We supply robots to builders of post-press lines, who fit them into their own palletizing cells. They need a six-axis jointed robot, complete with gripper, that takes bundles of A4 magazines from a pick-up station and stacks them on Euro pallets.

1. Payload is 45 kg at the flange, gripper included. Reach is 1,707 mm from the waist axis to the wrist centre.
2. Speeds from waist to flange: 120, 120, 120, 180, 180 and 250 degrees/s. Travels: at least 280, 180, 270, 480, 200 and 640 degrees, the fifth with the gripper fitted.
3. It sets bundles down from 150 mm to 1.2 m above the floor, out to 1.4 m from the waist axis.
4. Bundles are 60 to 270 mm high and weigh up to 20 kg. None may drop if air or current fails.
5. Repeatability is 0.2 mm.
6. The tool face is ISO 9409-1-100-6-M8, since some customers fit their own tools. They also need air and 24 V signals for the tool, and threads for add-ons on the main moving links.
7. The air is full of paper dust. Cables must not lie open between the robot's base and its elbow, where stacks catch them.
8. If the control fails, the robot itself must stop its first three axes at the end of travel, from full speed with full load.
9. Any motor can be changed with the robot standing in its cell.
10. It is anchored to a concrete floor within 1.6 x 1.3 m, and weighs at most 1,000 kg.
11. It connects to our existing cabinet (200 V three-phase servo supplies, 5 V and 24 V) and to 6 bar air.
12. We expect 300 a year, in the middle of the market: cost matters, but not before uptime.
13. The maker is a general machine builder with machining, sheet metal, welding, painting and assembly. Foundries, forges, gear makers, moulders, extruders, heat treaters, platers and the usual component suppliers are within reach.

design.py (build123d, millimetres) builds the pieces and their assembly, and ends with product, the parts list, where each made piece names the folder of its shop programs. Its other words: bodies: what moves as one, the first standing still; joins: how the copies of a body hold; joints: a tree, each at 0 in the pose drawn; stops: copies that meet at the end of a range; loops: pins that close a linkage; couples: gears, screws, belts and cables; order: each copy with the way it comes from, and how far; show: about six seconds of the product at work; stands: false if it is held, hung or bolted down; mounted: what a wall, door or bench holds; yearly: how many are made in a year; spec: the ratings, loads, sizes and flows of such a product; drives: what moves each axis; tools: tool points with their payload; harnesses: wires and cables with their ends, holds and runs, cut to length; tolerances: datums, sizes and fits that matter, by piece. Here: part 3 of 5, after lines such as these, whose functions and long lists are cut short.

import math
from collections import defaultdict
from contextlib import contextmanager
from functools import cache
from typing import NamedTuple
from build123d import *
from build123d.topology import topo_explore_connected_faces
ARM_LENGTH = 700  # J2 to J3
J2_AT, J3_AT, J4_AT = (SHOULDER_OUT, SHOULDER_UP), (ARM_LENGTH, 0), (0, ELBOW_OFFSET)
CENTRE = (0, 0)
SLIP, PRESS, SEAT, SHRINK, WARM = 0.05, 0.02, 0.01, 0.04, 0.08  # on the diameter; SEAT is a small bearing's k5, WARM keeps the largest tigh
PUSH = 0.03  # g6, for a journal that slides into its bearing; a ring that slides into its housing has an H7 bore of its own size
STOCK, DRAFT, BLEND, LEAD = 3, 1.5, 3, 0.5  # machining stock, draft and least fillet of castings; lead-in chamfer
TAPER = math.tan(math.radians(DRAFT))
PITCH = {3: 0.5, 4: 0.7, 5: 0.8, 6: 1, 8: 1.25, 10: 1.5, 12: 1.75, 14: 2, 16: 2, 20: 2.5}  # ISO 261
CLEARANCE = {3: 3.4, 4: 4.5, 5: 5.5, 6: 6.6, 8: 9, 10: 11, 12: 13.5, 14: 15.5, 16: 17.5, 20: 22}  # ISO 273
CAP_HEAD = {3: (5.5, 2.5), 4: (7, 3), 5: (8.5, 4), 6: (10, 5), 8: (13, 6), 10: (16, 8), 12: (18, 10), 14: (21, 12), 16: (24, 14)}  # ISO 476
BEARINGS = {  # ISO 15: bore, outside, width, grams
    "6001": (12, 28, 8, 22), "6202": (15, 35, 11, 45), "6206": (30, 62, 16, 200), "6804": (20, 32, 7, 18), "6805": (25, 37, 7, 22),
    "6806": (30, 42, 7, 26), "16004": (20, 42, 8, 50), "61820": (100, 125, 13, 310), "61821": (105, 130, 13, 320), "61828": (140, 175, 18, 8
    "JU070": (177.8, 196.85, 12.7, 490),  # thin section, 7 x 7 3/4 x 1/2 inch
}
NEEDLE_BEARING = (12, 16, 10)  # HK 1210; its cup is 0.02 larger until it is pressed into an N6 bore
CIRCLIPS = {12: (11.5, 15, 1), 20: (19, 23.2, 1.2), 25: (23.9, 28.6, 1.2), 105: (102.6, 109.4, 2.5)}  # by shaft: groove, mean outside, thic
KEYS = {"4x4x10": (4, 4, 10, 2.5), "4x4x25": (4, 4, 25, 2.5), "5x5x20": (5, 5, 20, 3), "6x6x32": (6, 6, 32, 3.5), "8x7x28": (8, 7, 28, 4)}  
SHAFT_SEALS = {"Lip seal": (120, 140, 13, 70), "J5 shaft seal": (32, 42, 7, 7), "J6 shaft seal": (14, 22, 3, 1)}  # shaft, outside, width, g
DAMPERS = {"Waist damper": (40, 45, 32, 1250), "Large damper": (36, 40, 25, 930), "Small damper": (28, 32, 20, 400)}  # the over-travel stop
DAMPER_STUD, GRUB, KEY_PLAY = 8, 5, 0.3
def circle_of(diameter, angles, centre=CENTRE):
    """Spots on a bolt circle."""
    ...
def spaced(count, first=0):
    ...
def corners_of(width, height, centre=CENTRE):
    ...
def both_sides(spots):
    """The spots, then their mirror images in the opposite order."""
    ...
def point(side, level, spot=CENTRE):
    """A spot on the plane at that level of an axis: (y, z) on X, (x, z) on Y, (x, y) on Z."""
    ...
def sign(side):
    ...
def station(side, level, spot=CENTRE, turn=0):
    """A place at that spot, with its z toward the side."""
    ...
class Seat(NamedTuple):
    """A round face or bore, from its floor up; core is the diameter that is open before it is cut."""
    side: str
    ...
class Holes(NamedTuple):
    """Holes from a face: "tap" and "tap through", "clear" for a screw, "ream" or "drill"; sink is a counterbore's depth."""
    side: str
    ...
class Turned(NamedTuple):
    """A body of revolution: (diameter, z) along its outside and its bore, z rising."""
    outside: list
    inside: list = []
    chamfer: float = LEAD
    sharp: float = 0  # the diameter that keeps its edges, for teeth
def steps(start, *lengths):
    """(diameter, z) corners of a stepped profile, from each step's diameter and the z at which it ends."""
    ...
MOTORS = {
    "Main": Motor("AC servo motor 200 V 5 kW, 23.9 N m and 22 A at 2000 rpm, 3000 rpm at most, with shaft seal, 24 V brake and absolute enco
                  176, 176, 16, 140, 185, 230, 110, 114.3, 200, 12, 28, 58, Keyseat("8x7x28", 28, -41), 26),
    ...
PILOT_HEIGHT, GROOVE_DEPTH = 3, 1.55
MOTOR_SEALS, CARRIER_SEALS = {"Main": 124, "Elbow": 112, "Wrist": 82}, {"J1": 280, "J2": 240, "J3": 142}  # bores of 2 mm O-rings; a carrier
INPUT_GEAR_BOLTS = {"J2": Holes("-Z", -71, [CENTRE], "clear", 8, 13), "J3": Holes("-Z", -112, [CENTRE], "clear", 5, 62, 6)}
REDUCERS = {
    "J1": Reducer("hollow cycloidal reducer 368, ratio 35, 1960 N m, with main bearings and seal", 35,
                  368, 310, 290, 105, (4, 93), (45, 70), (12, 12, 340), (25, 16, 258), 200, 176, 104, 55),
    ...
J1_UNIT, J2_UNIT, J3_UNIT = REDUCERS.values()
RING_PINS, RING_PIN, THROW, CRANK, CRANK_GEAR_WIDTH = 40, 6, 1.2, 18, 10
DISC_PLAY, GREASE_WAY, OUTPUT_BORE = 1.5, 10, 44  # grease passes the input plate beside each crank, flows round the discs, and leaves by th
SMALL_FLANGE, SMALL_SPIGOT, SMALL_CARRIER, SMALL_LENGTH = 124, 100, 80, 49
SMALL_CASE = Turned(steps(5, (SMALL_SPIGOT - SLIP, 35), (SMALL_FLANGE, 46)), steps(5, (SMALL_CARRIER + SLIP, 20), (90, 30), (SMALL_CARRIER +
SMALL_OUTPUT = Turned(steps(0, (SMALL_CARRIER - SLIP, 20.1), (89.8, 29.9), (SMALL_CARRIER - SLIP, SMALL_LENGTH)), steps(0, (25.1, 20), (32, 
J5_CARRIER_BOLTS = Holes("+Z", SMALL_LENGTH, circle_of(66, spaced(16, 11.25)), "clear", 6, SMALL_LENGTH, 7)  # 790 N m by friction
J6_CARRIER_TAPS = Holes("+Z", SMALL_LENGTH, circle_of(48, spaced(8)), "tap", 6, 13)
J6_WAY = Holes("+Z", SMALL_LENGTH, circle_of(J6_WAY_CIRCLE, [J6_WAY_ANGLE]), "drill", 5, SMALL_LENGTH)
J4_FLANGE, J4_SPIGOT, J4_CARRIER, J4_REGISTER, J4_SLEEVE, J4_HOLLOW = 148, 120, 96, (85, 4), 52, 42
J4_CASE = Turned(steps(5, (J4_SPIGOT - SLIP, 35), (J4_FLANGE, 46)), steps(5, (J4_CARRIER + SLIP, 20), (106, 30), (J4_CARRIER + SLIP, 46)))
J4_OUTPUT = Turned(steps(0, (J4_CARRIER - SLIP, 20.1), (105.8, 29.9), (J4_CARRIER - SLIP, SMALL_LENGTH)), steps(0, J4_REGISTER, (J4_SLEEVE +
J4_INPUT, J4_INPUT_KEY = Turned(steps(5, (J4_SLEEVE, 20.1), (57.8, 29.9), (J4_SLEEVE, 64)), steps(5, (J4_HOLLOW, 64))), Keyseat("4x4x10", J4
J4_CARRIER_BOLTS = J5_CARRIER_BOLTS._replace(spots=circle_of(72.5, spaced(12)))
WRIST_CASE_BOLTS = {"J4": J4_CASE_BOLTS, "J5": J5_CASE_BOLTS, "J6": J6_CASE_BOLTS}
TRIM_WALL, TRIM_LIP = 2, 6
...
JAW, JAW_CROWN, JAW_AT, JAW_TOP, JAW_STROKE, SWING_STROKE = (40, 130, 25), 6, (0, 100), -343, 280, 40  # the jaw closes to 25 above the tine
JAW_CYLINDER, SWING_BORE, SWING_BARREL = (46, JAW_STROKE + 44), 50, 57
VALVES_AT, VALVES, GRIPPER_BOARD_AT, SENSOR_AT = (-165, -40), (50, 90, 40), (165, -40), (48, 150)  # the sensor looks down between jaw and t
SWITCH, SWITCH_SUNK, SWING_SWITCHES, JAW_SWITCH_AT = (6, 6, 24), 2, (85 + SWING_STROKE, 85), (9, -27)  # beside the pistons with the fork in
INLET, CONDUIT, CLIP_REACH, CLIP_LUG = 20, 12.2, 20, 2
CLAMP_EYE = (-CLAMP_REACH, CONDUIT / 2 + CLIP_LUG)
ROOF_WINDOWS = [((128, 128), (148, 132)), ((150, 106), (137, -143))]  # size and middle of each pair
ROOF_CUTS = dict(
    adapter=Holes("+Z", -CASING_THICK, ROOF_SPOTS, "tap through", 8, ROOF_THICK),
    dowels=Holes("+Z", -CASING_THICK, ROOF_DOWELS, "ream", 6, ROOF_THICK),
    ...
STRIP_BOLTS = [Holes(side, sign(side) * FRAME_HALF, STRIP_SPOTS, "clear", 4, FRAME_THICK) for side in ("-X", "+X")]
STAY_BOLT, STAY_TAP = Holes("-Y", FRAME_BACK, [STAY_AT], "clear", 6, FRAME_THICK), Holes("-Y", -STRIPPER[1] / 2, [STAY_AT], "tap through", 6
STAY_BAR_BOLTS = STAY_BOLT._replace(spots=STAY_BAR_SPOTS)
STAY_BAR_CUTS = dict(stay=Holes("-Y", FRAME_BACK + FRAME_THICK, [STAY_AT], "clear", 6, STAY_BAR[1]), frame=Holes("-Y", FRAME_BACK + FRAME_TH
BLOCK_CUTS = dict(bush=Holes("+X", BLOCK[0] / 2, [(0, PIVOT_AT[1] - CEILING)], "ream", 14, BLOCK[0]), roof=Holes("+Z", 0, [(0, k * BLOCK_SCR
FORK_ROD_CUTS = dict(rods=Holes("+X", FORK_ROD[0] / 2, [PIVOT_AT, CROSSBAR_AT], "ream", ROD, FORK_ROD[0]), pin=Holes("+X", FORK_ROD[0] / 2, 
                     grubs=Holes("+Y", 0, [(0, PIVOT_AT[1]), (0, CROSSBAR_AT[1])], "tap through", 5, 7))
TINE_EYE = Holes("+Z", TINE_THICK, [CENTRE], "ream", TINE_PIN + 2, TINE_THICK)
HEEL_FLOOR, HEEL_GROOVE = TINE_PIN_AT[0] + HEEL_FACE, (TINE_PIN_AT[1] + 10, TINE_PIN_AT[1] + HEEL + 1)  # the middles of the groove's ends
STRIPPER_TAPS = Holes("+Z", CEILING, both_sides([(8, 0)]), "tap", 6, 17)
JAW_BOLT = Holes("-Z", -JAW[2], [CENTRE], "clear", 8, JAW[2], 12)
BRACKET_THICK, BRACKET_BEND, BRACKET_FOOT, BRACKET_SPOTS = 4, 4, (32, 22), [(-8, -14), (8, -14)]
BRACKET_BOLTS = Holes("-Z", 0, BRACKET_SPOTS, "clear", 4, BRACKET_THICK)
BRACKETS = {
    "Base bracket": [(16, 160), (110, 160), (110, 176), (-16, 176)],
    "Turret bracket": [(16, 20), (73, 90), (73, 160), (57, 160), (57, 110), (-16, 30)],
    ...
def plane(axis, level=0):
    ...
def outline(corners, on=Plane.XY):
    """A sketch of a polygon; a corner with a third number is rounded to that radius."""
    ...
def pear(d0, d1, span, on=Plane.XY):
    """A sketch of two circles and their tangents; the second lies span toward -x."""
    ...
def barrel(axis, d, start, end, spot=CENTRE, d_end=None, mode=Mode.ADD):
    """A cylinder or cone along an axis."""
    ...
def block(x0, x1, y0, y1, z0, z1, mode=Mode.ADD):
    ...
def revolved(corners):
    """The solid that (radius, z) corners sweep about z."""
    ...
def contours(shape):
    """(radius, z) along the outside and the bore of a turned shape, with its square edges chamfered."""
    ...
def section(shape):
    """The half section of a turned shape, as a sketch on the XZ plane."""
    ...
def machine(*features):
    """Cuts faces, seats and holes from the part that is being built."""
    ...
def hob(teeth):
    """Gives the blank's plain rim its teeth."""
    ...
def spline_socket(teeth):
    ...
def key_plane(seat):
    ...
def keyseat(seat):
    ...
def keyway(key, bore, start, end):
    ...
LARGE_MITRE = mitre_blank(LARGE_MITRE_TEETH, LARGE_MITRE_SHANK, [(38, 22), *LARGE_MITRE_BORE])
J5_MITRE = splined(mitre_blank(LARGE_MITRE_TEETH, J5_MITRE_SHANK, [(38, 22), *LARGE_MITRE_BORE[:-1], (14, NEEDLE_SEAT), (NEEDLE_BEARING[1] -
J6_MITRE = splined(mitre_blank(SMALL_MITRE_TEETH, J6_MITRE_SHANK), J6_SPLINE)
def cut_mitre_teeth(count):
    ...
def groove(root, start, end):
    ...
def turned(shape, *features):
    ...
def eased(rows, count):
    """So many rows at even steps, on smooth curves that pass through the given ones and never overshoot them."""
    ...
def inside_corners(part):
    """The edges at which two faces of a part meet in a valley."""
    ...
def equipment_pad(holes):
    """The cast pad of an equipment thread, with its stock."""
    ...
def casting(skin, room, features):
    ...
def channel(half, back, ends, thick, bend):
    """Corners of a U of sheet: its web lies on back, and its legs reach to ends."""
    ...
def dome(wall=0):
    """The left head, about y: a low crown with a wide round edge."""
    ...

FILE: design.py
def make_elbow_trunnion():
    with BuildPart() as sleeve:
        revolve(section(ELBOW_TRUNNION), Axis.Z)
        with BuildSketch(Plane.YZ), Locations((0, SLEEVE_WINDOW_LEVEL)):
            SlotOverall(*SLEEVE_WINDOW)
        extrude(amount=ELBOW_JOURNAL, mode=Mode.SUBTRACT)
        machine(*ELBOW_TRUNNION_CUTS.values())
    return sleeve.part


def motor_flange_skin():
    foot, top = -MOTOR_FLANGE_LIP - STOCK, MOTOR_FLANGE_THICK + STOCK
    return revolved([(0, foot), (MOTOR_FLANGE / 2, foot), (MOTOR_FLANGE / 2 - 1, MOTOR_FLANGE_RIM, 4), (MOTOR_PAD / 2 + 18, MOTOR_FLANGE_RIM, 8), (MOTOR_PAD / 2 - 2, top), (0, top)])


def motor_flange_room():
    foot, top, mouth, pilot = -MOTOR_FLANGE_LIP - STOCK, MOTOR_FLANGE_THICK + STOCK, J2_UNIT.outside / 2 - STOCK, MOTOR_FLANGE_CUTS["pilot"].core / 2
    return revolved([(0, foot), (mouth, foot), (mouth, -STOCK), (128, -STOCK), (127, 12, 4), (88, 12, 6), (70, 29, 6), (pilot, 29), (pilot, top), (0, top)])


def make_motor_flange():
    return casting(motor_flange_skin(), motor_flange_room(), MOTOR_FLANGE_CUTS)


def lid_crown(name):
    """The link's skin in a lid's frame."""
    body, spot = (dome(), J2_AT) if name == "Shoulder cap" else (prong("left"), J3_AT)
    return station("+Y", LIDS[name].level, spot).inverse() * body


def lid_skin(name):
    lid, foot, top, (notch, depth) = LIDS[name], -LID_SPIGOT - STOCK, 20, LID_NOTCH
    with BuildPart() as skin:
        barrel("Z", lid.d - 2 * TAPER * foot, foot, top, d_end=lid.d - 2 * TAPER * top)
        add(lid_crown(name), mode=Mode.INTERSECT)
        barrel("Z", notch - 1, foot, top, circle_of(lid.d + notch - 2 * depth, [lid.notch])[0], notch + 1, Mode.SUBTRACT)
    return skin.part


def lid_room(lid):
    mouth, foot = lid.bore / 2 - CAP_WALL - 1, -LID_SPIGOT - STOCK
    return revolved([(0, foot), (mouth + 0.5, foot), (mouth, 2, 4), (mouth / 2, lid.hollow, 40), (0, lid.hollow)])


def make_lid(name, *features):
    lid, foot = LIDS[name], -LID_SPIGOT - STOCK
    spigot = contours(lid.blank)[0][:3]
    with BuildPart() as cap:
        add(lid_skin(name))
        add(lid_room(lid), mode=Mode.SUBTRACT)
        revolve(outline([(0, foot), (0, -LID_SPIGOT), *spigot, (lid.d, 0), (lid.d, foot)], Plane.XZ), Axis.Z, mode=Mode.SUBTRACT)
        groove(*lid.groove)
        machine(*features)
    return cap.part


def cap_skin(cap):
    return revolved([(0, -STOCK), (cap.d / 2 + 0.5, -STOCK), (cap.d / 2, cap.edge, 8), (cap.crown / 2, cap.height, 30), (0, cap.height)])


def cap_room(cap):
    return revolved([(0, -STOCK), (cap.room / 2 + 0.5, -STOCK), (cap.room / 2, cap.edge - 1, 4), (cap.crown / 2 - 2, cap.height - CAP_WALL, 25), (0, cap.height - CAP_WALL)])


def cap_cuts(cap):
    return dict(rim=Seat("-Z", 0, cap.d + 4, STOCK, cap.room), bolts=cap.bolts, **cap.ports)


def make_cap(name):
    return casting(cap_skin(CAPS[name]), cap_room(CAPS[name]), cap_cuts(CAPS[name]))


# ================================================================ lower arm
def arm_section(x, y0, y1, half, outer, inner, wall=0):
    """A rounded box whose sides lean in from the parting at z = 0."""
    edges, top = [], half - wall
    for up in (1, -1):
        ends = []
        for y, radius, out in ((y1 - wall, outer - wall, 1), (y0 + wall, inner - wall, -1)):
            centre = (out * y - TAPER * (top - radius) - radius * math.hypot(1, TAPER), top - radius)
            arc = [Vector(x, out * u, up * v) for u, v in circle_of(2 * radius, (DRAFT, 45, 90), centre)]
            edges += [Edge.make_line((x, y, 0), arc[0]), Edge.make_three_point_arc(*arc)]
            ends.append(arc[-1])
        edges.append(Edge.make_line(*ends))
    return Face(Wire(edges))


@cache
def prong(side, wall=0):
    with BuildPart() as body:
        loft([arm_section(*row, PRONG_EDGE, wall) for row in eased(PRONG_ROWS[side], 21)])
        if side == "left":
            last = arm_section(*PRONG_ROWS[side][-1], PRONG_EDGE, wall)
            revolve(last.split(Plane.XY), Axis(point("Y", 0, J3_AT), (0, 1, 0)), 180)
    return body.part if side == "left" else body.part.mirror(Plane.XZ)


@cache
def lower_arm_skin():
    with BuildPart() as skin:
        add([prong(side) for side in PRONG_ROWS])
        loft([arm_section(*row, ROOT_EDGE, ROOT_EDGE) for row in ROOT_ROWS], ruled=True)
        barrel("Y", HUB, -HUB_FACE - STOCK, HUB_FACE + STOCK)
        barrel("Y", RIGHT_HEAD, -PRONG_FACE - STOCK, -PRONG_GAP, J3_AT)
        for start, end in ((0, HUB / 2), (ARM_LENGTH / 2, ARM_LENGTH)):
            fillet(inside_corners(skin.solid()).filter_by_position(Axis.X, start, end), BLEND)
        equipment_pad(ARM_CUTS["mount"])
    return skin.part

@cache
def lower_arm_room():
    with BuildPart() as room:
        add([prong(side, ARM_WALL) for side in PRONG_ROWS])
        loft([arm_section(x - ARM_WALL, *row, ROOT_EDGE, ROOT_EDGE, ARM_WALL) for x, *row in ROOT_ROWS], ruled=True)
        barrel("Y", HUB - 2 * ARM_WALL, -110, 110)
        barrel("Y", HUB - 4, -HUB_FACE, HUB_FLOOR, mode=Mode.SUBTRACT)  # the wall that the J2 reducer is bolted to
        barrel("Y", HUB_DISH, -HUB_FACE - STOCK, HUB_FLOOR - 24, d_end=HUB_DISH - 24)  # lightens it inside the bolts
        barrel("Y", 204, HUB_FACE - 24, HUB_FACE, mode=Mode.SUBTRACT)  # the bearing's boss
        barrel("Y", 166, 0, HUB_FACE + STOCK + 1)
        barrel("Y", RIGHT_HEAD - 2, -PRONG_FACE, 0, J3_AT, mode=Mode.SUBTRACT)
        barrel("Y", J3_UNIT.spigot - 2 * STOCK, -PRONG_FACE - STOCK - 1, -150, J3_AT)
        barrel("Y", J3_UNIT.spigot + 3, 30 - PRONG_FACE, 1 - PRONG_GAP, J3_AT)
        barrel("Y", 60, -150, -PRONG_GAP, (510, 0))  # carries the right prong's core
        barrel("Y", LEFT_HEAD - 6, SLEEVE_SEAT - 16, LEFT_FACE, J3_AT, mode=Mode.SUBTRACT)  # the rim that the trunnion is screwed to
        with Locations(station("+Y", SLEEVE_SEAT, J3_AT, -SLEEVE_WINDOW_ANGLE - 8)):
            block(0, LEFT_HEAD / 2 - 1, -26, 26, -20, STOCK)  # the harness's way under that rim
        barrel("Y", ARM_CUTS["cap_seat"].core, SLEEVE_SEAT + STOCK, LEFT_FACE + 1, J3_AT)
        barrel("Y", ARM_CUTS["bore"].core, PRONG_GAP - 1, LEFT_FACE + 1, J3_AT)
    return room.part


def make_lower_arm():
    return casting(lower_arm_skin(), lower_arm_room(), ARM_CUTS)


# ================================================================ elbow and J4
def facets(x, half, bottom, top, upper, lower, wall=0):
    """The elbow's eight-sided section; roof and belly are crowned for draft."""
    half, bottom, top, upper, lower, radius = half - wall, bottom + wall, top - wall, upper - 0.6 * wall, lower - 0.6 * wall, FACET_ROUND - wall
    side = [(half - lower, bottom, radius), (half, bottom + lower, radius), (half, top - upper, radius), (half - upper, top, radius)]
    return outline(both_sides([(0, bottom - TAPER * (half - lower)), *side, (0, top + TAPER * (half - upper))]), plane("X", x))


def elbow_housing_skin():
    with BuildPart() as skin:
        loft([facets(*row) for row in ELBOW_ROWS], ruled=True)
        barrel("X", ELBOW_NECK[0], 180, NOSE_FACE + STOCK, J4_AT, ELBOW_NECK[1])
        face = ELBOW_FACE + STOCK
        revolve(outline([(0, -face), (ELBOW_BOSS / 2, -face), (ELBOW_BOSS / 2 + TAPER * face, 0), (ELBOW_BOSS / 2, face), (0, face)]), Axis.Y)
        barrel("X", OUTLET, 200, OUTLET_FACE + STOCK, OUTLET_AT)
        barrel("Y", J3_STOP_PAD, J3_STOP_FACE - STOCK, -60, J3_STOP_AT, J3_STOP_PAD + 4)
        fillet(inside_corners(skin.solid()), BLEND)
    return skin.part


def elbow_housing_room():
    with BuildPart() as room:
        loft([facets(x - ELBOW_WALL, *row, ELBOW_WALL) for x, *row in ELBOW_ROWS[1:]], ruled=True)
        block(-100, GEAR_WALL, -130, 130, -130, 300, Mode.SUBTRACT)
        barrel("X", ELBOW_NECK[0] - 2 * ELBOW_WALL, 170, NOSE_FACE - 30, J4_AT, ELBOW_NECK[1] - 12)
        barrel("X", 200, NOSE_FACE - 30, NOSE_FACE, J4_AT, mode=Mode.SUBTRACT)
        barrel("X", 140, 300, NOSE_FACE + STOCK + 1, J4_AT)
        barrel("X", OUTLET - 2 * ELBOW_WALL, 190, OUTLET_FACE - 10, OUTLET_AT)
        barrel("X", OUTLET - 4, OUTLET_FACE - 10, NOSE_FACE, OUTLET_AT, mode=Mode.SUBTRACT)  # the wall behind the socket plate
        barrel("Y", ELBOW_BOSS - 2, ELBOW_FACE - 22, ELBOW_FACE, mode=Mode.SUBTRACT)  # the bearing's boss
        barrel("Y", J3_STOP_PAD, -ELBOW_FACE, J3_STOP_FACE + ELBOW_CUTS["stop"].depth, J3_STOP_AT, mode=Mode.SUBTRACT)  # the stop's pad
        barrel("Y", ELBOW_BOSS + 4, -ELBOW_FACE, J3_MOTOR_LEVEL + DISC_LEDGE, mode=Mode.SUBTRACT)  # the ledge that the motor disc is bolted to
        barrel("Y", MOTOR_WAY, 0, ELBOW_FACE + STOCK + 1)
        barrel("Y", DISC - 2 * STOCK, -ELBOW_FACE - STOCK - 1, J3_MOTOR_LEVEL - STOCK)
        with BuildSketch(plane("Y")):  # passes the motor's flange
            RectangleRounded(MOTOR_OPENING, MOTOR_OPENING, 15)
        extrude(amount=ELBOW_FACE)
        with BuildSketch(plane("X", GEAR_FLOOR - STOCK)):  # the gear case
            for spot, radius in ((J4_AT, 96), (IDLER_AT, 87), *zip(WRIST_MOTORS_AT.values(), (22, 44, 44))):
                with Locations(spot):
                    Circle(radius)
        extrude(amount=GEAR_FACE - 1 - GEAR_FLOOR)
        barrel("X", J4_SPIGOT - 2 * STOCK, GEAR_FLOOR - STOCK - 1, GEAR_WALL + 1, J4_AT)
        for spot, end in zip(both_sides([DUCT_AT]), (GEAR_WALL + 1, GEAR_FLOOR - 5)):  # the harness's duct, and a pocket that evens the wall
            barrel("X", DUCT, GEAR_FACE - STOCK - 1, end, spot)
    return room.part


def make_elbow_housing():
    return casting(elbow_housing_skin(), elbow_housing_room(), ELBOW_CUTS)


def rear_cover_skin():
    with BuildPart() as skin:
        loft([facets(*row) for row in COVER_ROWS], ruled=True)
    return skin.part


def rear_cover_room():
    with BuildPart() as room:
        loft([facets(x + ahead, *row, wall) for (x, *row), (ahead, wall) in zip(COVER_ROWS, COVER_INSETS)], ruled=True)
        floor = COVER_ROWS[0][0] + COVER_WALL
        for spot in POST_SPOTS:
            barrel("X", POST_PAD + 8 * POST_SINK, floor, floor + POST_SINK, spot, POST_PAD, Mode.SUBTRACT)
    return room.part


def make_rear_cover():
    return casting(rear_cover_skin(), rear_cover_room(), REAR_COVER_CUTS)


def gear_cover_flat():
    edge = plane("X").to_local_coords(facets(0, *ELBOW_ROWS[0][1:], COVER_LIP + 2).face())
    with BuildSketch() as flat:
        add(edge)
        with Locations(DUCT_AT):
            Circle(DUCT / 2, mode=Mode.SUBTRACT)
    return flat.sketch


def make_gear_cover():
    with BuildPart() as cover:
        extrude(plane("X", GEAR_COVER_BACK) * gear_cover_flat(), GEAR_COVER_THICK)
        machine(*GEAR_COVER_CUTS.values())
    return cover.part


def make_socket_plate():
    with BuildPart() as plate:
        barrel("Z", SOCKET_PLATE, 0, SOCKET_PLATE_THICK)
        machine(*SOCKET_PLATE_CUTS.values())
    return plate.part


def make_motor_disc():
    return turned(MOTOR_DISC, *MOTOR_DISC_CUTS.values())


def make_nose():
    return turned(NOSE, NOSE_BOLTS, NOSE_ZERO)


def make_forearm_tube():
    with BuildPart() as tube:
        revolve(section(FOREARM_TUBE), Axis.Z)
        barrel("X", TUBE_WINDOW, -TUBE_BODY, TUBE_BODY, TUBE_WINDOW_AT, mode=Mode.SUBTRACT)
        machine(*TUBE_CUTS.values())
    return tube.part


def make_journal_sleeve():
    with BuildPart() as sleeve:
        revolve(section(JOURNAL_SLEEVE), Axis.Z)
        groove(*JOURNAL_GROOVE)
    return sleeve.part


def make_bearing_cap():
    return turned(BEARING_CAP, BEARING_CAP_BOLTS)


def make_gear(name):
    gear = GEARS[name]
    with BuildPart() as wheel:
        revolve(section(gear.blank), Axis.Z)
        hob(gear.teeth)
        keyway(gear.key, round(gear.bore), gear.teeth.start - gear.nose, gear.blank.outside[-1][1])
        machine(*gear.taps)
    return wheel.part


def make_j4_idler():
    with BuildPart() as wheel:
        revolve(section(IDLER), Axis.Z)
        hob(IDLER_TEETH)
    return wheel.part


def make_idler_stud():
    return turned(IDLER_STUD, IDLER_STUD_TAP)


# ================================================================ wrist
def make_j5_shaft():
    with BuildPart() as shaft:
        revolve(section(J5_SHAFT), Axis.Z)
        spline_socket(J5_SPLINE)
        keyseat(J5_SHAFT_KEY)
    return shaft.part


def make_j6_shaft():
    with BuildPart() as shaft:
        revolve(section(J6_SHAFT), Axis.Z)
        groove(*J6_TAIL_GROOVE)
        spline_socket(J6_SPLINE)
        keyseat(J6_SHAFT_KEY)
    return shaft.part


def make_guide_collar():
    with BuildPart() as collar:
        revolve(section(GUIDE_COLLAR), Axis.Z)
        groove(*GUIDE_GROOVE)
    return collar.part


def make_large_mitre_gear():
    with BuildPart() as gear:
        revolve(section(LARGE_MITRE), Axis.Z)
        groove(*LARGE_MITRE_GROOVE)
        keyseat(LARGE_MITRE_KEY)
        cut_mitre_teeth(LARGE_MITRE_TEETH[0])
    return gear.part


def make_small_mitre_gear(blank, seat, *grooves, taps=()):
    with BuildPart() as gear:
        revolve(section(blank), Axis.Z)
        for sizes in grooves:
            groove(*sizes)
        keyseat(seat)
        machine(*taps)
        cut_mitre_teeth(SMALL_MITRE_TEETH[0])
    return gear.part


def make_j5_input_mitre():
    with BuildPart() as gear:
        revolve(section(J5_MITRE), Axis.Z)
        groove(*LARGE_MITRE_GROOVE)
        hob(J5_SPLINE)
        cut_mitre_teeth(LARGE_MITRE_TEETH[0])
    return gear.part


def make_j6_input_mitre():
    with BuildPart() as gear:
        revolve(section(J6_MITRE), Axis.Z)
        hob(J6_SPLINE)
        cut_mitre_teeth(SMALL_MITRE_TEETH[0])
    return gear.part


def make_cartridge():
    return turned(CARTRIDGE)


def make_bearing_spacer():
    return turned(BEARING_SPACER)


def make_thrust_sleeve():
    return turned(THRUST_SLEEVE)


def wrist_housing_skin():
    with BuildPart() as skin:
        extrude(pear(CASE_ROUND, CASE_END, -CROSS_AT[0], plane("Y", CASE_INNER)), CASE_INNER - CASE_FACE + STOCK)
        barrel("Y", BEVEL_BOX, CASE_INNER - 6, BEVEL_BOX_FACE + STOCK, CROSS_AT)
        barrel("X", WRIST_NECK, WRIST_JOINT, CROSS_AT[0])
        barrel("X", WRIST_FLANGE, WRIST_JOINT - STOCK, WRIST_JOINT + 12)
        fillet(inside_corners(skin.solid()).filter_by_position(Axis.X, WRIST_JOINT + 13, 0).filter_by_position(Axis.Y, CASE_INNER - 0.5, BEVEL_BOX_FACE), BLEND)
    return skin.part


def wrist_housing_room():
    with BuildPart() as room:
        barrel("Y", SMALL_SPIGOT - 2 * STOCK, CASE_FACE - STOCK - 1, CASE_INNER + 1)
        barrel("Y", 54, -32, BEVEL_BOX_FACE + STOCK + 1, CROSS_AT)
        barrel("Y", 27, CASE_FACE - STOCK - 1, 0, CROSS_AT)
        barrel("X", 52, WRIST_JOINT - STOCK - 1, CROSS_AT[0])
    return room.part


def make_wrist_housing():
    return casting(wrist_housing_skin(), wrist_housing_room(), WRIST_CUTS)


def make_bevel_cap():
    return turned(BEVEL_CAP, BEVEL_CAP_BOLTS, BEVEL_CAP_GREASE)


def wrist_cover_skin():
    with BuildPart() as skin:
        loft([pear(CASE_ROUND - less, CASE_END - less, -CROSS_AT[0], plane("Y", y)) for y, less in ((CASE_FACE + STOCK, 0), (COVER_RIM, 1.5))])
        fillet(skin.edges().group_by(Axis.Y)[0], 1.5)
        for d, spot in ((HUMP, CENTRE), (HUMP_END, CROSS_AT)):
            barrel("Y", d - 2, COVER_TOP, COVER_RIM, spot, d)
        fillet(skin.edges().group_by(Axis.Y)[0], 5)
        fillet(inside_corners(skin.solid()), BLEND)
    return skin.part


def wrist_cover_room():
    with BuildPart() as room:
        for d, spot in GEAR_ROOMS.values():
            barrel("Y", d - 2 * STOCK, COVER_ROOM + 2, CASE_FACE + STOCK, spot, d - 2 * STOCK + 2)
    return room.part


def make_wrist_cover():
    return casting(wrist_cover_skin(), wrist_cover_room(), WRIST_COVER_CUTS)


def tilting_body_skin():
    with BuildPart() as skin:
        for x, y0, y1, half in BELL_ROWS:
            with BuildSketch(plane("X", x)), Locations(((y0 + y1) / 2, 0)):
                Ellipse((y1 - y0) / 2 + 0.1, half)
        loft()
        with BuildSketch():  # the knuckle round J5
            add(outline([(0, KNUCKLE_FACE - STOCK), (KNUCKLE / 2, KNUCKLE_FACE - STOCK), (KNUCKLE / 2, 48, 24), (0, 48)]))
        revolve(axis=Axis.Y)
        barrel("X", BELL, BELL_ROWS[-1][0] - 1, BELL_END + STOCK)
        fillet(inside_corners(skin.solid()).filter_by_position(Axis.X, 0, KNUCKLE), 3 * BLEND)
    return skin.part


def tilting_body_room():
    with BuildPart() as room:
        barrel("X", 46, 40, BELL_END)
        barrel("X", 30, 0, 41)
        barrel("Y", 33, KNUCKLE_FACE - STOCK - 1, 18)
        barrel("X", SMALL_SPIGOT - 2 * STOCK, J6_LEVEL + 1, BELL_END + STOCK + 1)
    return room.part


def make_tilting_body():
    return casting(tilting_body_skin(), tilting_body_room(), TILT_CUTS)


def make_tool_flange():
    return turned(TOOL_FLANGE, TOOL_FLANGE_REGISTER, *TOOL_FLANGE_CUTS.values(), *TOOL_FLANGE_GREASE.values(), TOOL_FLANGE_ZERO)


# ================================================================ gripper
def make_adapter_disc():
    return turned(ADAPTER, *ADAPTER_CUTS.values())


def roof_plate_flat():
    with BuildSketch() as flat:
        RectangleRounded(2 * ROOF_HALF, -2 * (FRAME_BACK + FRAME_THICK), 6)
        for size, middle in ROOF_WINDOWS:
            with Locations(*both_sides([middle])):
                RectangleRounded(*size, 15, mode=Mode.SUBTRACT)
        with Locations(INLET_AT):
            Circle(INLET / 2 + 0.3, mode=Mode.SUBTRACT)
    return flat.sketch


def make_roof_plate():
    with BuildPart() as plate:
        extrude(Pos(0, 0, CEILING) * roof_plate_flat(), ROOF_THICK)
        machine(*ROOF_CUTS.values())
    return plate.part


def make_gripper_frame():
    reach, band = FRAME_ARM
    with BuildPart() as frame:
        extrude(outline(channel(FRAME_HALF, FRAME_BACK, (reach, reach), FRAME_THICK, FRAME_BEND), plane("Z", -FRAME_HEIGHT)), FRAME_HEIGHT - CASING_THICK)
        block(-CASING, CASING, FRAME_FRONT, reach, -FRAME_HEIGHT, -band, Mode.SUBTRACT)
        with BuildSketch(Plane.XZ), Locations((0, -FRAME_WINDOW_DOWN)):
            RectangleRounded(*FRAME_WINDOW, 30)
        extrude(amount=CASING_DEPTH, mode=Mode.SUBTRACT)
        with BuildSketch(Plane.YZ), Locations(*EDGE_SPOTS):
            Circle(CLEARANCE[4] / 2)
        extrude(amount=CASING, both=True, mode=Mode.SUBTRACT)
        machine(*STRIP_BOLTS, STAY_BOLT, STAY_BAR_BOLTS)
    return frame.part


def casing_holes():
    with BuildSketch() as holes:
        with Locations(*ROOF_SPOTS, *ROOF_DOWELS):
            Circle(CLEARANCE[8] / 2)
        with Locations(INLET_AT):
            Circle(INLET / 2 + 0.3)
    return holes.sketch


def make_gripper_casing():
    with BuildPart() as casing:
        extrude(outline(channel(CASING_DEPTH / 2, 0, (-CASING_HEIGHT, -CASING_BAND), CASING_THICK, CASING_BEND), Plane.YZ), FRAME_HALF, both=True)
        extrude(casing_holes(), -CASING_THICK, mode=Mode.SUBTRACT)
    return casing.part


def make_side_panel():
    back, front, strip = -CASING_DEPTH / 2, CASING_DEPTH / 2, CASING_STRIP - CASING_DEPTH / 2
    shape = outline([(back, 0, 3), (back, -CASING_HEIGHT, 3), (strip, -CASING_HEIGHT, 3), (strip, -CASING_BAND, 6), (front, -CASING_BAND, 3), (front, 0, 3)])
    with BuildPart() as panel:
        with BuildSketch():
            add(shape)
            with Locations(*EDGE_SPOTS, *STRIP_SPOTS):
                Circle(CLEARANCE[4] / 2, mode=Mode.SUBTRACT)
        extrude(amount=CASING_THICK)
    return panel.part


def make_pivot_block():
    with BuildPart() as bearer:
        Box(*BLOCK, align=(Align.CENTER, Align.CENTER, Align.MAX))
        machine(*BLOCK_CUTS.values())
    return bearer.part


def make_pivot_rod():
    return turned(PIVOT_ROD)


def make_crossbar():
    return turned(CROSSBAR)


def make_fork_rod():
    (width, depth), (gap, height) = FORK_ROD, FORK_SLOT
    with BuildPart() as rod:
        block(-width / 2, width / 2, -depth, 0, FORK_BOTTOM, FORK_TOP)
        block(-gap / 2, gap / 2, -depth, 0, FORK_BOTTOM, FORK_BOTTOM + height, Mode.SUBTRACT)
        with BuildSketch(plane("Y", HEEL_FLOOR)):
            SlotCenterPoint((0, sum(HEEL_GROOVE) / 2), (0, HEEL_GROOVE[1]), gap)
        extrude(amount=depth, mode=Mode.SUBTRACT)
        machine(*FORK_ROD_CUTS.values())
    return rod.part


def make_tine():
    with BuildPart() as tine:
        extrude(outline(TINE), TINE_THICK)
        machine(TINE_EYE)
    return tine.part


def make_stripper():
    width, depth = STRIPPER
    with BuildPart() as stripper:
        block(-width / 2, width / 2, -depth / 2, depth / 2, FORK_BOTTOM, CEILING)
        machine(STRIPPER_TAPS, STAY_TAP)
    return stripper.part


def make_stay_bar():
    with BuildPart() as bar:
        with Locations(point("Y", FRAME_BACK + FRAME_THICK, STAY_AT)):
            Box(*STAY_BAR, align=(Align.CENTER, Align.MIN, Align.CENTER))
        machine(*STAY_BAR_CUTS.values())
    return bar.part


def make_jaw():
    with BuildPart() as jaw:
        Box(*JAW, align=(Align.CENTER, Align.CENTER, Align.MAX))
        fillet(jaw.edges().filter_by(Axis.Y).group_by(Axis.Z)[0], 2 * JAW_CROWN)
        machine(JAW_BOLT)
    return jaw.part


def make_bracket(name):
    (width, length), thick, heel = BRACKET_FOOT, BRACKET_THICK, BRACKET_THICK + BRACKET_BEND
    angle = [(-length, 0), (-length, thick), (-thick, thick, BRACKET_BEND), (-thick, 2 * heel), (0, 2 * heel), (0, 0, heel)]
    with BuildPart() as bracket:
        extrude(outline(angle, Plane.YZ), width / 2, both=True)
        extrude(outline([(width / 2, 2 * heel), *BRACKETS[name], (-width / 2, 2 * heel)], Plane.XZ), thick, dir=(0, -1, 0))
        machine(BRACKET_BOLTS)
    return bracket.part


# ================================================================ bought units and standard parts
def hexagon(flats, start, end, mode=Mode.ADD):
    with BuildSketch(plane("Z", start)) as sketch:
        RegularPolygon(flats / 2, 6, major_radius=False)
    extrude(sketch.sketch, end - start, mode=mode)


def octagon(flats, start, end):
    with BuildSketch(plane("Z", start)) as sketch:
        RegularPolygon(flats / 2, 8, major_radius=False, rotation=22.5)
    extrude(sketch.sketch, end - start)


def ring_groove(bore, face, inward):
    """The groove for a 2 mm O-ring in a face."""
    floor = face + GROOVE_DEPTH * inward
    revolve(outline([(bore / 2 - 0.3, face), (bore / 2 + 2.4, face), (bore / 2 + 2.4, floor), (bore / 2 - 0.3, floor)], Plane.XZ), Axis.Z, mode=Mode.SUBTRACT)

def make_stator(kind):
    motor = MOTORS[kind]
    with BuildPart() as stator:
        with BuildSketch():
            Rectangle(motor.square, motor.square)
            Circle(motor.circle / 2 + 1.2 * motor.bolt, mode=Mode.INTERSECT)
        extrude(amount=motor.flange)
        octagon(motor.flats, motor.flange, motor.stator)
        barrel("Z", motor.pilot - SLIP, -PILOT_HEIGHT, 0)
        barrel("Z", 0.55 * motor.flats, motor.flange + 4, motor.stator - 12, mode=Mode.SUBTRACT)
        barrel("Z", motor.shaft + 6.1, -PILOT_HEIGHT, motor.stator, mode=Mode.SUBTRACT)
        machine(Holes("+Z", motor.flange, motor_spots(kind), "clear", motor.bolt, motor.flange))
        if kind in MOTOR_SEALS:
            ring_groove(MOTOR_SEALS[kind], 0, 1)
    return stator.part


def rotor_tap(kind):
    return Holes("-Z", -MOTORS[kind].shaft_length, [CENTRE], "tap", 8 if kind == "Main" else 5, 16)


def make_rotor(kind):
    """Shaft, magnet drum, brake disc and encoder disc."""
    motor = MOTORS[kind]
    journal = motor.shaft + 6
    shape = Turned(steps(-motor.shaft_length, (motor.shaft, -12), (journal, motor.flange + 4.1), (0.55 * motor.flats - 1.5, motor.stator - 12.1), (journal, motor.stator + 4),
                         (0.7 * motor.flats, motor.stator + 8), (10, motor.brake + 6), (0.7 * motor.cap, motor.brake + 8)))
    with BuildPart() as rotor:
        revolve(section(shape), Axis.Z)
        keyseat(motor.keyseat)
        machine(rotor_tap(kind))
    return rotor.part


def motor_sockets(kind):
    """The mouths of the power and the encoder socket; both look along +x."""
    motor = MOTORS[kind]
    encoder = (motor.cap / 2 + (14 if kind == "Main" else 4), 0, (motor.brake + motor.length) / 2)
    if kind == "Wrist":
        return (16, 34, motor.brake + 8), encoder
    return (motor.flats / 2 + 8, 31 if kind == "Main" else 0, (motor.stator + motor.brake) / 2), encoder


def make_brake(kind):
    motor, (x, y, z) = MOTORS[kind], motor_sockets(kind)[0]
    with BuildPart() as brake:
        if kind == "Wrist":
            barrel("Z", motor.flats - 1, motor.stator, motor.brake)
            block(-12, x, y - 6.5, y + 8, motor.brake, z + 7)
        else:
            octagon(motor.flats, motor.stator, motor.brake)
            barrel("X", 40 if kind == "Main" else 24, motor.flats / 2 - 16, x, (y, z))
        barrel("Z", 0.7 * motor.flats + 4, motor.stator, motor.stator + 8.3, mode=Mode.SUBTRACT)
        barrel("Z", 14, motor.stator, motor.brake, mode=Mode.SUBTRACT)
    return brake.part


def make_encoder(kind):
    motor, (x, y, z) = MOTORS[kind], motor_sockets(kind)[1]
    with BuildPart() as encoder:
        barrel("Z", motor.cap, motor.brake, motor.length)
        fillet(encoder.edges().sort_by(Axis.Z)[-1], motor.cap / 16)
        barrel("X", 18 if kind == "Main" else 13, 0, x, (y, z))
        barrel("Z", motor.cap - 8, motor.brake, motor.brake + 10, mode=Mode.SUBTRACT)
        barrel("Z", motor.cap - 8, motor.brake + 11.6, motor.length - 4, mode=Mode.SUBTRACT)  # leaves the reading board
    return encoder.part


def disc_levels(unit):
    """Where the two discs begin and end between the carrier's plates."""
    return round(0.25 * unit.length), round(0.25 * unit.length) + 2 * round(0.17 * unit.length)


def carrier_bolts(axis):
    unit = REDUCERS[axis]
    size = unit.carrier_bolts[1]
    if axis == "J1":
        return Holes("+Z", unit.length, J1_CARRIER_SPOTS, "tap", size, 26)
    return Holes("+Z", unit.length, unit.carrier_spots(), "clear", size, unit.length, {"J2": 15, "J3": 17}[axis])


def case_bolts(unit):
    return Holes("+Z", unit.flange[1], unit.case_spots(), "clear", unit.case_bolts[1], unit.flange[1] - unit.flange[0])


def carrier_posts(unit, play=0, level=0):
    spread, size, _ = unit.carrier_bolts
    with BuildSketch(plane("Z", level)) as posts:
        for middle in spaced(3):
            SlotArc(Edge.make_three_point_arc(*circle_of(unit.posts, (middle - spread, middle, middle + spread))), size + 8 + 2 * play)
    return posts.sketch


def make_reducer_case(axis):
    unit = REDUCERS[axis]
    low, high = disc_levels(unit)
    with BuildPart() as case:
        barrel("Z", unit.spigot - 3 * SLIP, *unit.case)
        barrel("Z", unit.outside - SLIP, *unit.flange)
        barrel("Z", unit.carrier + SLIP, *unit.case, mode=Mode.SUBTRACT)
        with BuildSketch(plane("Z", low + 0.1)), PolarLocations(unit.carrier / 2 - 1, RING_PINS):
            Circle(RING_PIN / 2)
        extrude(amount=high - low - 0.2)
        machine(case_bolts(unit))
        if axis == "J1":
            machine(J1_DRAIN)
            for level in DRAIN_SEAL_LEVELS:
                groove(unit.spigot - 2 * GROOVE_DEPTH, level - 1.4, level + 1.4)
        else:
            ring_groove(unit.carrier + 12, unit.flange[1], -1)
    return case.part


def make_reducer_carrier(axis):
    unit = REDUCERS[axis]
    low, high = disc_levels(unit)
    with BuildPart() as carrier:
        barrel("Z", unit.carrier - SLIP, 0, low)
        barrel("Z", unit.carrier - SLIP, high, unit.length)
        extrude(carrier_posts(unit, level=low), high - low)
        barrel("Z", unit.sun + 0.1, 10 if axis == "J1" else 0, unit.length, mode=Mode.SUBTRACT)
        for spot in circle_of(unit.cranks, spaced(3, 60)):
            barrel("Z", CRANK, 6, unit.length, spot, mode=Mode.SUBTRACT)
            barrel("Z", unit.cranks - unit.sun + 2, unit.length - CRANK_GEAR_WIDTH - 4, unit.length, spot, mode=Mode.SUBTRACT)
        for spot in circle_of(unit.cranks + CRANK + 2 * GREASE_WAY, spaced(3, 60)):
            barrel("Z", GREASE_WAY, high, unit.length, spot, mode=Mode.SUBTRACT)
        machine(carrier_bolts(axis))
        if axis == "J1":
            barrel("Z", 80, 0, 10, mode=Mode.SUBTRACT)
            ring_groove(CARRIER_SEALS[axis], unit.length, -1)
        else:
            barrel("Z", OUTPUT_BORE, 0, low, mode=Mode.SUBTRACT)
            ring_groove(CARRIER_SEALS[axis], 0, 1)
    return carrier.part


def make_reducer_disc(axis, side):
    """A disc has one lobe less than the ring has pins; its lobes stop short of them"""
    unit = REDUCERS[axis]
    low, high = disc_levels(unit)
    lobes, mean, centre = RING_PINS - 1, unit.carrier - RING_PIN - 4 * THROW - 2.4, (side * THROW, 0)
    rim = [circle_of(mean + 2 * THROW * (0, 1, 0, -1)[k % 4], [90 * k / lobes], centre)[0] for k in range(4 * lobes + 1)]
    windows = carrier_posts(unit, 2 * THROW)
    with BuildPart() as disc:
        with BuildSketch(plane("Z", (low + high) / 2)):
            add(Face(Wire([Edge.make_three_point_arc(*rim[k:k + 3]) for k in range(0, 4 * lobes, 2)])))
            add(windows, mode=Mode.SUBTRACT)
            Circle(unit.sun / 2 + 2 * THROW, mode=Mode.SUBTRACT)
            with Locations(*circle_of(unit.cranks, spaced(3, 60), centre)):
                Circle(CRANK / 2 + 3, mode=Mode.SUBTRACT)
        extrude(amount=side * ((high - low) / 2 - DISC_PLAY))
    return disc.part


def make_reducer_crank(axis):
    unit = REDUCERS[axis]
    low, high = disc_levels(unit)
    with BuildPart() as crank:
        barrel("Z", CRANK, 6, unit.length - 2)
        barrel("Z", CRANK + 6, low, (low + high) / 2, (-THROW, 0))
        barrel("Z", CRANK + 6, (low + high) / 2, high, (THROW, 0))
        barrel("Z", unit.cranks - unit.sun - 1, unit.length - CRANK_GEAR_WIDTH - 2, unit.length - 2)
    return crank.part


J1_INPUT_TAPS = Holes("+Z", 119, CENTRE_GEAR_BOLTS.spots, "tap through", 6, 11)


def make_input_gear(axis):
    """J1's is a sleeve in the carrier; the others sit on their motor's shaft."""
    if axis == "J1":
        return turned(Turned(steps(10.1, (J1_UNIT.sun, 108), (140 - SLIP, 119)), steps(10.1, (84, 119))), J1_INPUT_TAPS)
    motor, fixing = MOTORS["Main" if axis == "J2" else "Elbow"], INPUT_GEAR_BOLTS[axis]
    with BuildPart() as gear:
        barrel("Z", REDUCERS[axis].sun, fixing.level, -12)
        barrel("Z", motor.shaft, -motor.shaft_length, -12, mode=Mode.SUBTRACT)
        keyway(motor.keyseat.key, motor.shaft, -motor.shaft_length, -12)
        machine(fixing)
    return gear.part


def make_wrist_reducer_case(axis):
    return turned(J4_CASE if axis == "J4" else SMALL_CASE, WRIST_CASE_BOLTS[axis])


def make_wrist_reducer_carrier(axis):
    return turned(J4_OUTPUT if axis == "J4" else SMALL_OUTPUT, *{"J4": [J4_CARRIER_BOLTS], "J5": [J5_CARRIER_BOLTS], "J6": [J6_CARRIER_TAPS, J6_WAY]}[axis])


J5_INPUT_KEY = LARGE_MITRE_KEY._replace(middle=LARGE_MITRE_KEY.middle + KNUCKLE_FACE + 3)


def make_wrist_reducer_input(axis):
    end, bore = (J5_INPUT_KEY.middle + 6, 14) if axis == "J5" else (SMALL_LENGTH - 2, LAST_MITRE_KEY.shaft)
    shape = J4_INPUT if axis == "J4" else Turned(steps(1, (25, 20.1), (31.8, 29.9), (25, end)), steps(1, (bore, end)))
    with BuildPart() as sleeve:
        revolve(section(shape), Axis.Z)
        if axis == "J6":
            keyway(LAST_MITRE_KEY.key, bore, 1, end)
        else:
            keyseat(J4_INPUT_KEY if axis == "J4" else J5_INPUT_KEY)
    return sleeve.part


def make_bearing_ring(size, ring):
    bore, outside, width, _ = BEARINGS[size]
    shoulder, track = (bore + share * (outside - bore) for share in (0.32, 0.7))
    play = 0.1 * (ring == "outer")
    race = steps(0, (shoulder + play, (width - play) / 3), (track + play, (2 * width + play) / 3), (shoulder + play, width))
    return turned(Turned(race, steps(0, (bore, width)), 0.3) if ring == "inner" else Turned(steps(0, (outside, width)), race, 0.3))


def make_sleeve(bore, outside, length):
    """A bush, washer or ring."""
    with BuildPart() as sleeve:
        barrel("Z", outside, 0, length)
        barrel("Z", bore, 0, length, mode=Mode.SUBTRACT)
    return sleeve.part


def make_needle_bearing():
    bore, outside, width = NEEDLE_BEARING
    return make_sleeve(bore, outside + PRESS, width)


def make_circlip(shaft):
    with BuildPart() as clip:
        add(make_sleeve(*CIRCLIPS[shaft]))
        block(0, shaft, -shaft / 12, shaft / 12, 0, shaft, Mode.SUBTRACT)
    return clip.part


def make_shaft_seal(name):
    shaft, outside, width, _ = SHAFT_SEALS[name]
    shares = [(1, 0), (1, 1), (0.15, 1), (0, 0.4), (0, 0.25), (0.2, 0.25), (0.35, 0.75), (0.8, 0.75), (0.8, 0)]  # from the lip outward, and of the width
    return revolved([((shaft + out * (outside - shaft)) / 2, along * width) for out, along in shares])


def make_damper(name):
    d, length, _, _ = DAMPERS[name]
    return turned(Turned(steps(-DAMPER_STUD, (DAMPER_STUD, 0), (d, length)), chamfer=1))


def make_o_ring(bore):
    with BuildPart() as ring:
        Torus(bore / 2 + 1, 1)
    return ring.part


def make_key(size):
    width, height, length, _ = KEYS[size]
    with BuildPart() as key:
        with BuildSketch():
            SlotOverall(length, width)
        extrude(amount=height)
    return key.part


def make_dowel(d, length):
    return turned(Turned(steps(0, (d, length)), chamfer=d / 10))


def make_screw(size, length):
    head, socket = CAP_HEAD[size]
    with BuildPart() as screw:
        revolve(section(Turned(steps(-length, (size, 0), (head, size)), chamfer=min(0.1 * size, 0.6))), Axis.Z)
        hexagon(socket, 0.45 * size, size, Mode.SUBTRACT)
    return screw.part


def make_hex_bolt(size, length, flats, head):
    with BuildPart() as bolt:
        barrel("Z", size, -length, 0)
        hexagon(flats, 0, head)
    return bolt.part


def make_nut(size, flats, height):
    with BuildPart() as nut:
        hexagon(flats, 0, height)
        Hole(size / 2)
    return nut.part


def make_grub_screw():
    with BuildPart() as screw:
        revolve(section(Turned(steps(-5, (5, 0)))), Axis.Z)
        hexagon(2.5, -2.5, 0, Mode.SUBTRACT)
    return screw.part


def make_pillar(size, flats, length):
    """A hexagon pillar with a stud below and a thread above."""
    with BuildPart() as pillar:
        hexagon(flats, 0, length)
        barrel("Z", size, -2 * size, 0)
        barrel("Z", size, length - 2 * size + 1, length, mode=Mode.SUBTRACT)
    return pillar.part


def make_lock_nut(size, flats, height):
    with BuildPart() as nut:
        hexagon(flats, 0, height - 1.8)
        barrel("Z", flats - 0.4, height - 1.8, height, d_end=flats - 1.4)
        Hole(size / 2)
    return nut.part


def make_tine_pin():
    with BuildPart() as pin:
        revolve(section(Turned(steps(-FORK_ROD[0] - 11, (6, -FORK_ROD[0]), (TINE_PIN - PUSH, 0), (13, 5.5)), chamfer=0.3)), Axis.Z)
        hexagon(4, 2, 5.5, Mode.SUBTRACT)
    return pin.part


def make_edge_trim(width, height, wall):
    """A rubber channel, laid round the edge of an opening."""
    with BuildPart() as trim:
        for more, start, end, mode in ((TRIM_LIP, -TRIM_WALL, 0, Mode.ADD), (0, 0, wall, Mode.ADD), (TRIM_LIP, wall, wall + TRIM_WALL, Mode.ADD),
                                       (-TRIM_WALL, -TRIM_WALL, wall + TRIM_WALL, Mode.SUBTRACT)):
            with BuildSketch(plane("Z", start)):
                SlotOverall(width + 2 * more, height + 2 * more)
            extrude(amount=end - start, mode=mode)
    return trim.part


def make_grease_nipple():
    with BuildPart() as nipple:
        revolve(outline([(0, -6), (3, -6), (3, 4), (2.2, 7), (3.2, 9), (2, 11), (0, 11)], Plane.XZ), Axis.Z)
        hexagon(7, 0, 4)
    return nipple.part


def make_outlet_plug():
    with BuildPart() as plug:
        revolve(section(Turned(steps(-6, (10, 2)))), Axis.Z)
        hexagon(5, -2, 2, Mode.SUBTRACT)
    return plug.part


BATTERY_POSTS = Holes("-Z", -BATTERY_BODY[2] - BOARD_POST, BOARD_SPOTS, "tap", 3, 8)


def make_battery_box():
    with BuildPart() as box:
        with BuildSketch():
            RectangleRounded(*BATTERY_LID[:2], 8)
        extrude(amount=BATTERY_LID[2])
        chamfer(box.edges().group_by(Axis.Z)[-1], 2)
        Box(*BATTERY_BODY, align=(Align.CENTER, Align.CENTER, Align.MAX))
        for spot in BOARD_SPOTS:
            barrel("Z", 7, BATTERY_POSTS.level, -BATTERY_BODY[2], spot)
        machine(BATTERY_TAPS, BATTERY_POSTS)
    return box.part


SOCKET_BOLTS = Holes("+Z", 4, corners_of(*SOCKET_SCREWS), "clear", 4, 4)
SOCKET_BACK, HOOD_START, HOOD_END, PEG, PEG_REACH, PEG_LEVELS = -19, 14, 104, 4, 24.5, (9.5, 24)


def make_base_socket():
    with BuildPart() as socket:
        Box(*SOCKET_FLANGE, SOCKET_BOLTS.depth, align=(Align.CENTER, Align.CENTER, Align.MIN))
        block(-17, 17, -31, 31, SOCKET_BACK, 24)
        barrel("X", PEG, -PEG_REACH, PEG_REACH, (0, PEG_LEVELS[0]))
        machine(SOCKET_BOLTS)
    return socket.part


def make_hood():
    with BuildPart() as hood:
        with BuildSketch(plane("Z", HOOD_START)):
            RectangleRounded(*HOOD, 8)
        extrude(amount=76 - HOOD_START)
        fillet(hood.edges().group_by(Axis.Z)[-1], 6)
        barrel("X", PEG, -PEG_REACH, PEG_REACH, (0, PEG_LEVELS[1]))
        block(-17.1, 17.1, -31.1, 31.1, HOOD_START, 24, Mode.SUBTRACT)
        hexagon(27, 76, 90)
        barrel("Z", 24, 90, HOOD_END)
    return hood.part


def make_locking_lever():
    """A bail that hooks over the pegs of socket and hood."""
    with BuildPart() as lever:
        extrude(outline(channel(PEG_REACH - 1, 40, (-6, -6), 1.5, 2), plane("Z", 4.5)), 25)
        block(-PEG_REACH, PEG_REACH, 12, 40, 4.5, HOOD_START, Mode.SUBTRACT)
        with BuildSketch(Plane.YZ), Locations(*[(-5, z) for z in PEG_LEVELS]):
            SlotCenterToCenter(10, PEG)
        extrude(amount=PEG_REACH, both=True, mode=Mode.SUBTRACT)
    return lever.part


def make_bulkhead(size, flats, length):
    """A panel fitting: hexagon and mouth outside, thread through the wall."""
    with BuildPart() as fitting:
        barrel("Z", size, -length, 14)
        hexagon(flats, 0, 5)
        if size == 14:
            Hole(2.5)
    return fitting.part


def make_conduit_gland():
    with BuildPart() as gland:
        barrel("Z", INLET, CEILING - 6, 14)
        hexagon(24, 0, 7)
        Hole(CONDUIT / 2)
    return gland.part


def make_line_clip():
    """An eye for the tool line, with a lug that goes under a screw's head."""
    with BuildPart() as clip:
        extrude(pear(22, 12, CLIP_REACH), CLIP_LUG)
        barrel("Z", 22, 0, 12)
        Hole(CONDUIT / 2)
        machine(Holes("+Z", CLIP_LUG, [(-CLIP_REACH, 0)], "clear", 6, CLIP_LUG))
    return clip.part


def make_line_clamp():
    """A band round the tool line, whose two ends lie under a screw's head."""
    with BuildPart() as clamp:
        block(-CLAMP_REACH, CLAMP_WIDTH / 2, -CLAMP_WIDTH / 2, CLAMP_WIDTH / 2, 0, CLIP_LUG)
        barrel("Y", CONDUIT + 2 * CLIP_LUG, -CLAMP_WIDTH / 2, CLAMP_WIDTH / 2, CLAMP_EYE)
        barrel("Y", CONDUIT, -CLAMP_WIDTH, CLAMP_WIDTH, CLAMP_EYE, mode=Mode.SUBTRACT)
        Hole(CLEARANCE[5] / 2)
    return clamp.part


def make_jaw_barrel():
    side, length = JAW_CYLINDER
    with BuildPart() as cylinder:
        with BuildSketch():
            RectangleRounded(side, side, 5)
        extrude(amount=-length)
        barrel("Z", 32, -32 - JAW_STROKE, -22, mode=Mode.SUBTRACT)
        block(-6.05, 6.05, -6.05, 6.05, -length, -30, Mode.SUBTRACT)
        block(side / 2 - SWITCH_SUNK, side, JAW_SWITCH_AT[0] - SWITCH[1] / 2, JAW_SWITCH_AT[0] + SWITCH[1] / 2, -length, 0, Mode.SUBTRACT)  # the switch's groove
        machine(JAW_BARREL_TAPS)
    return cylinder.part


JAW_BARREL_TAPS = Holes("+Z", 0, corners_of(32.5, 32.5), "tap", 6, 16)
JAW_PISTON_TAP = Holes("-Z", JAW_TOP - CEILING, [CENTRE], "tap", 8, 14)


def make_jaw_piston():
    with BuildPart() as piston:
        barrel("Z", 31.9, -32, -22)
        block(-6, 6, -6, 6, JAW_PISTON_TAP.level, -32)
        machine(JAW_PISTON_TAP)
    return piston.part


SWING_LENGTH = math.dist(ANCHOR_AT, CROSSBAR_AT)


def make_swing_barrel():
    with BuildPart() as cylinder:
        barrel("X", 24, -8, 8)
        barrel("Z", 15, 0, 40)
        barrel("Z", SWING_BARREL, 40, 165)
        barrel("Z", 45, 165, 195)
        barrel("Z", SWING_BORE, 80, 90 + SWING_STROKE, mode=Mode.SUBTRACT)
        barrel("Z", 20.1, 100, 195, mode=Mode.SUBTRACT)
        barrel("X", ROD, -9, 9, mode=Mode.SUBTRACT)
        block(SWING_BARREL / 2 - SWITCH_SUNK, SWING_BARREL, -SWITCH[1] / 2, SWITCH[1] / 2, 40, 165, Mode.SUBTRACT)  # the switches' groove
    return cylinder.part


def make_swing_piston():
    with BuildPart() as piston:
        barrel("Z", SWING_BORE - 0.1, 80 + SWING_STROKE, 90 + SWING_STROKE)
        barrel("Z", 20, 90 + SWING_STROKE, SWING_LENGTH - 22)
        barrel("Z", 13, SWING_LENGTH - 22, SWING_LENGTH)
        barrel("X", 26, -7, 7, (0, SWING_LENGTH))
        barrel("X", ROD, -7, 7, (0, SWING_LENGTH), mode=Mode.SUBTRACT)
    return piston.part


VALVE_TAPS, SENSOR_TAPS = Holes("+Z", 0, [(0, -30), (0, 30)], "tap", 4, 9), Holes("+Z", 0, [(0, -10), (0, 10)], "tap", 4, 9)


def make_valve_block():
    width, length, height = VALVES
    with BuildPart() as valves:
        block(-width / 2, width / 2, -length / 2, length / 2, -height, 0)
        for y in (-20, 20):
            block(-width / 2, width / 2, y - 9, y + 9, -height - 22, -height)
        machine(VALVE_TAPS)
    return valves.part


def make_sensor():
    with BuildPart() as sensor:
        block(-8, 8, -17, 17, -30, 0)
        barrel("Z", 11, -33, -30)
        machine(SENSOR_TAPS)
    return sensor.part


def make_cylinder_switch():
    with BuildPart() as switch:
        Box(*SWITCH, align=(Align.MIN, Align.CENTER, Align.CENTER))
    return switch.part


# ================================================================ the pieces
YELLOW, BLACK, PALE, GREY = "#f6d020 paint", "#2b2523 paint", "#dcd8d4 paint", "#8f8a84 paint"
STEEL, SHAFT_STEEL, GEAR_STEEL = "mild steel S235", "steel C45", "case-hardening steel 16MnCr5"
GREY_IRON, DUCTILE_IRON, CAST_ALLOY, ALLOY, SHEET_ALLOY = "cast iron", "ductile iron", "aluminium A356", "aluminium 6061-T6", "aluminium 5052-H32"
MADE = {  # material and finish
    (STEEL, PALE): ["Anchor plate", "Sleeper", "Floor beam", "Beam cap", "Column half", "Pedestal top"],
    (GREY_IRON, BLACK): ["Base"],
    (STEEL, BLACK): ["Base ring", "Connector plate", "J1 stop", "J3 stop"],
    (DUCTILE_IRON, YELLOW): ["Turret", "Lower arm", "Reducer cap"],
    (CAST_ALLOY, YELLOW): ["Motor flange", *LIDS, "Elbow housing", "Rear cover", "Forearm tube", "Wrist housing", "Wrist cover", "Tilting body"],
    (ALLOY, YELLOW): ["Nose", "Bevel cap", "Socket plate"],
    (GEAR_STEEL, "steel"): ["Centre gear", "J1 pinion", *GEARS, "J4 idler", "Large mitre gear", "Small mitre gear", "Last mitre gear", "J5 input mitre", "J6 input mitre", "Journal sleeve"],
    (SHAFT_STEEL, "steel"): ["Cable sleeve", "Trunnion", "Motor disc", "Idler stud", "J5 shaft", "J6 shaft", "Guide collar", "Cartridge", "Bearing spacer", "Thrust sleeve"],
    (SHAFT_STEEL, YELLOW): ["Elbow trunnion"],
    (SHAFT_STEEL, "nickel"): ["Tool flange", "Pivot rod", "Crossbar", "Tine"],
    (ALLOY, "aluminium"): ["Gear cover", "Bearing cap", "Roof plate", "Pivot block", "Fork rod", "Stripper", "Stay bar", "Jaw"],
    (ALLOY, PALE): ["Adapter disc"],
    (SHEET_ALLOY, PALE): ["Gripper casing", "Side panel"],
    (SHEET_ALLOY, GREY): ["Gripper frame"],
    (STEEL, "zinc steel"): list(BRACKETS),
    ("FR4", "green board"): ["Battery board", "Gripper board"],
}
pieces = {name: {"folder": name.lower().replace(" ", "_"), "material": material, "finish": finish} for (material, finish), names in MADE.items() for name in names}
places, bodies, joins, order, joints, couples = defaultdict(list), defaultdict(list), [], [], [], []
benches = [order]
UP, DOWN = (0, 0, 1), (0, 0, -1)


def at(frame, x=0, y=0, z=0):
    return list((frame * Pos(x, y, z)).position)


def toward(frame, side="+Z"):
    return list((frame * Pos(point(side, sign(side)))).position - frame.position)


def thread(size, start, end, male=False, pitch=None):
    return {"male": male, "d": size, "pitch": pitch or PITCH[size], "from": [0, 0, start], "to": [0, 0, end]}


def tapped(*sets):
    return [{**thread(holes.size, 0, 0), "from": at(place), "to": at(place, z=-holes.depth)} for holes in sets for place in holes.places()]


def buy(piece, name, finish=None, grams=None, **more):
    pieces[piece] = {key: value for key, value in dict(bought=name, finish=finish, grams=grams, **more).items() if value}
    return piece


def fit(piece, body, *spots):
    """Places copies of a piece on a body, and gives their names."""
    names = [f"{piece}-{len(places[piece]) + k + 1}" for k in range(len(spots))]
    places[piece] += spots
    bodies[body] += names
    return names


def step(names, way, travel):
    benches[-1].append({"put": names, "from": list(way), "travel": travel} if benches[-1] else {"put": names})
    return names


def put(piece, body, spots, side="+Z", travel=60):
    """Fits copies in one step, from a side of their own frame."""
    spots = spots if isinstance(spots, list) else [spots]
    return step(fit(piece, body, *spots), toward(spots[0], side), travel)


@contextmanager
def bench(name, way, travel):
    """What is put inside is built aside first, and goes in as one."""
    benches.append([])
    yield
    order.append({"group": name, "steps": benches.pop()})
    step([f"@{name}"], way, travel)


def join(names, other, how):
    joins.extend([name, other, how] for name in names)
    return names


def screw(size, length, body, spots, room=30):
    return put(buy(f"Screw M{size}x{length}", f"ISO4762 M{size}x{length}"), body, spots, travel=length + room)


def detour(*moves):
    """The last step's way, from its place outward, as several straight moves."""
    benches[-1][-1] = {"put": benches[-1][-1]["put"], "path": [list(move) for move in moves]}


def bolt(body, frame, holes, length, lift=0):
    return screw(holes.size, length, body, [frame * place for place in holes.places(lift)])


def dowel(d, length, body, spots, host):
    return join(put(buy(f"Dowel {d}x{length}", f"ISO2338 {d}x{length}"), body, spots, travel=length + 10), host, "press")


def key(seat, body, frame):
    width, height, length, _ = KEYS[seat.key]
    piece = buy(f"Key {seat.key}", f"parallel key DIN 6885 A {seat.key}", "steel", round(width * height * length * 0.007, 1))
    return put(piece, body, frame * key_plane(seat).location, travel=10)


def o_ring(bore, body, frame, face, inward):
    """In a groove of that face; inward is 0 for a groove round a shaft."""
    piece = buy(f"O-ring {bore}", f"ORING {bore}x2", "black rubber", material="rubber NBR")
    return put(piece, body, frame * Pos(0, 0, face + inward * GROOVE_DEPTH / 2), "+Z" if inward < 0 else "-Z", 80)


def grease(body, frame, cuts):
    """The nipple and the outlet plug, as far as a piece has their threads."""
    if "grease" in cuts:
        put(buy("Grease nipple", "grease nipple DIN 71412 A M6", "zinc steel", 3, threads=[thread(6, 0, -6, True)]), body, frame * cuts["grease"].places()[0], travel=35)
    if "outlet" in cuts:
        put(buy("Outlet plug", "socket screw plug DIN 906 M10x1", "blackened steel", 4, threads=[thread(10, 2, -6, True, 1)]), body, frame * cuts["outlet"].places()[0], travel=20)


def dampers(name, body, frame, *sets):
    d, length, stroke, joules = DAMPERS[name]
    piece = buy(name, f"single-use crash damper {d} x {length} with stud M{DAMPER_STUD}, {joules} J over {stroke} mm", "black plastic", round(d * d * length / 900), threads=[thread(DAMPER_STUD, 0, -DAMPER_STUD, True)])
    for holes in sets:
        put(piece, body, [frame * place for place in holes.places()], travel=15)


def travel_stop(name, stop, body, frame, length):
    """frame: on the joint's axis, with its x toward the stop."""
    place = frame * Pos(stop.radius, 0)
    with bench(f"{name} with dampers", toward(place), 60):
        put(name, body, place)
        dampers(stop.damper, body, place, *stop.taps())
    bolt(body, place, stop.fixings["bolts"], length)
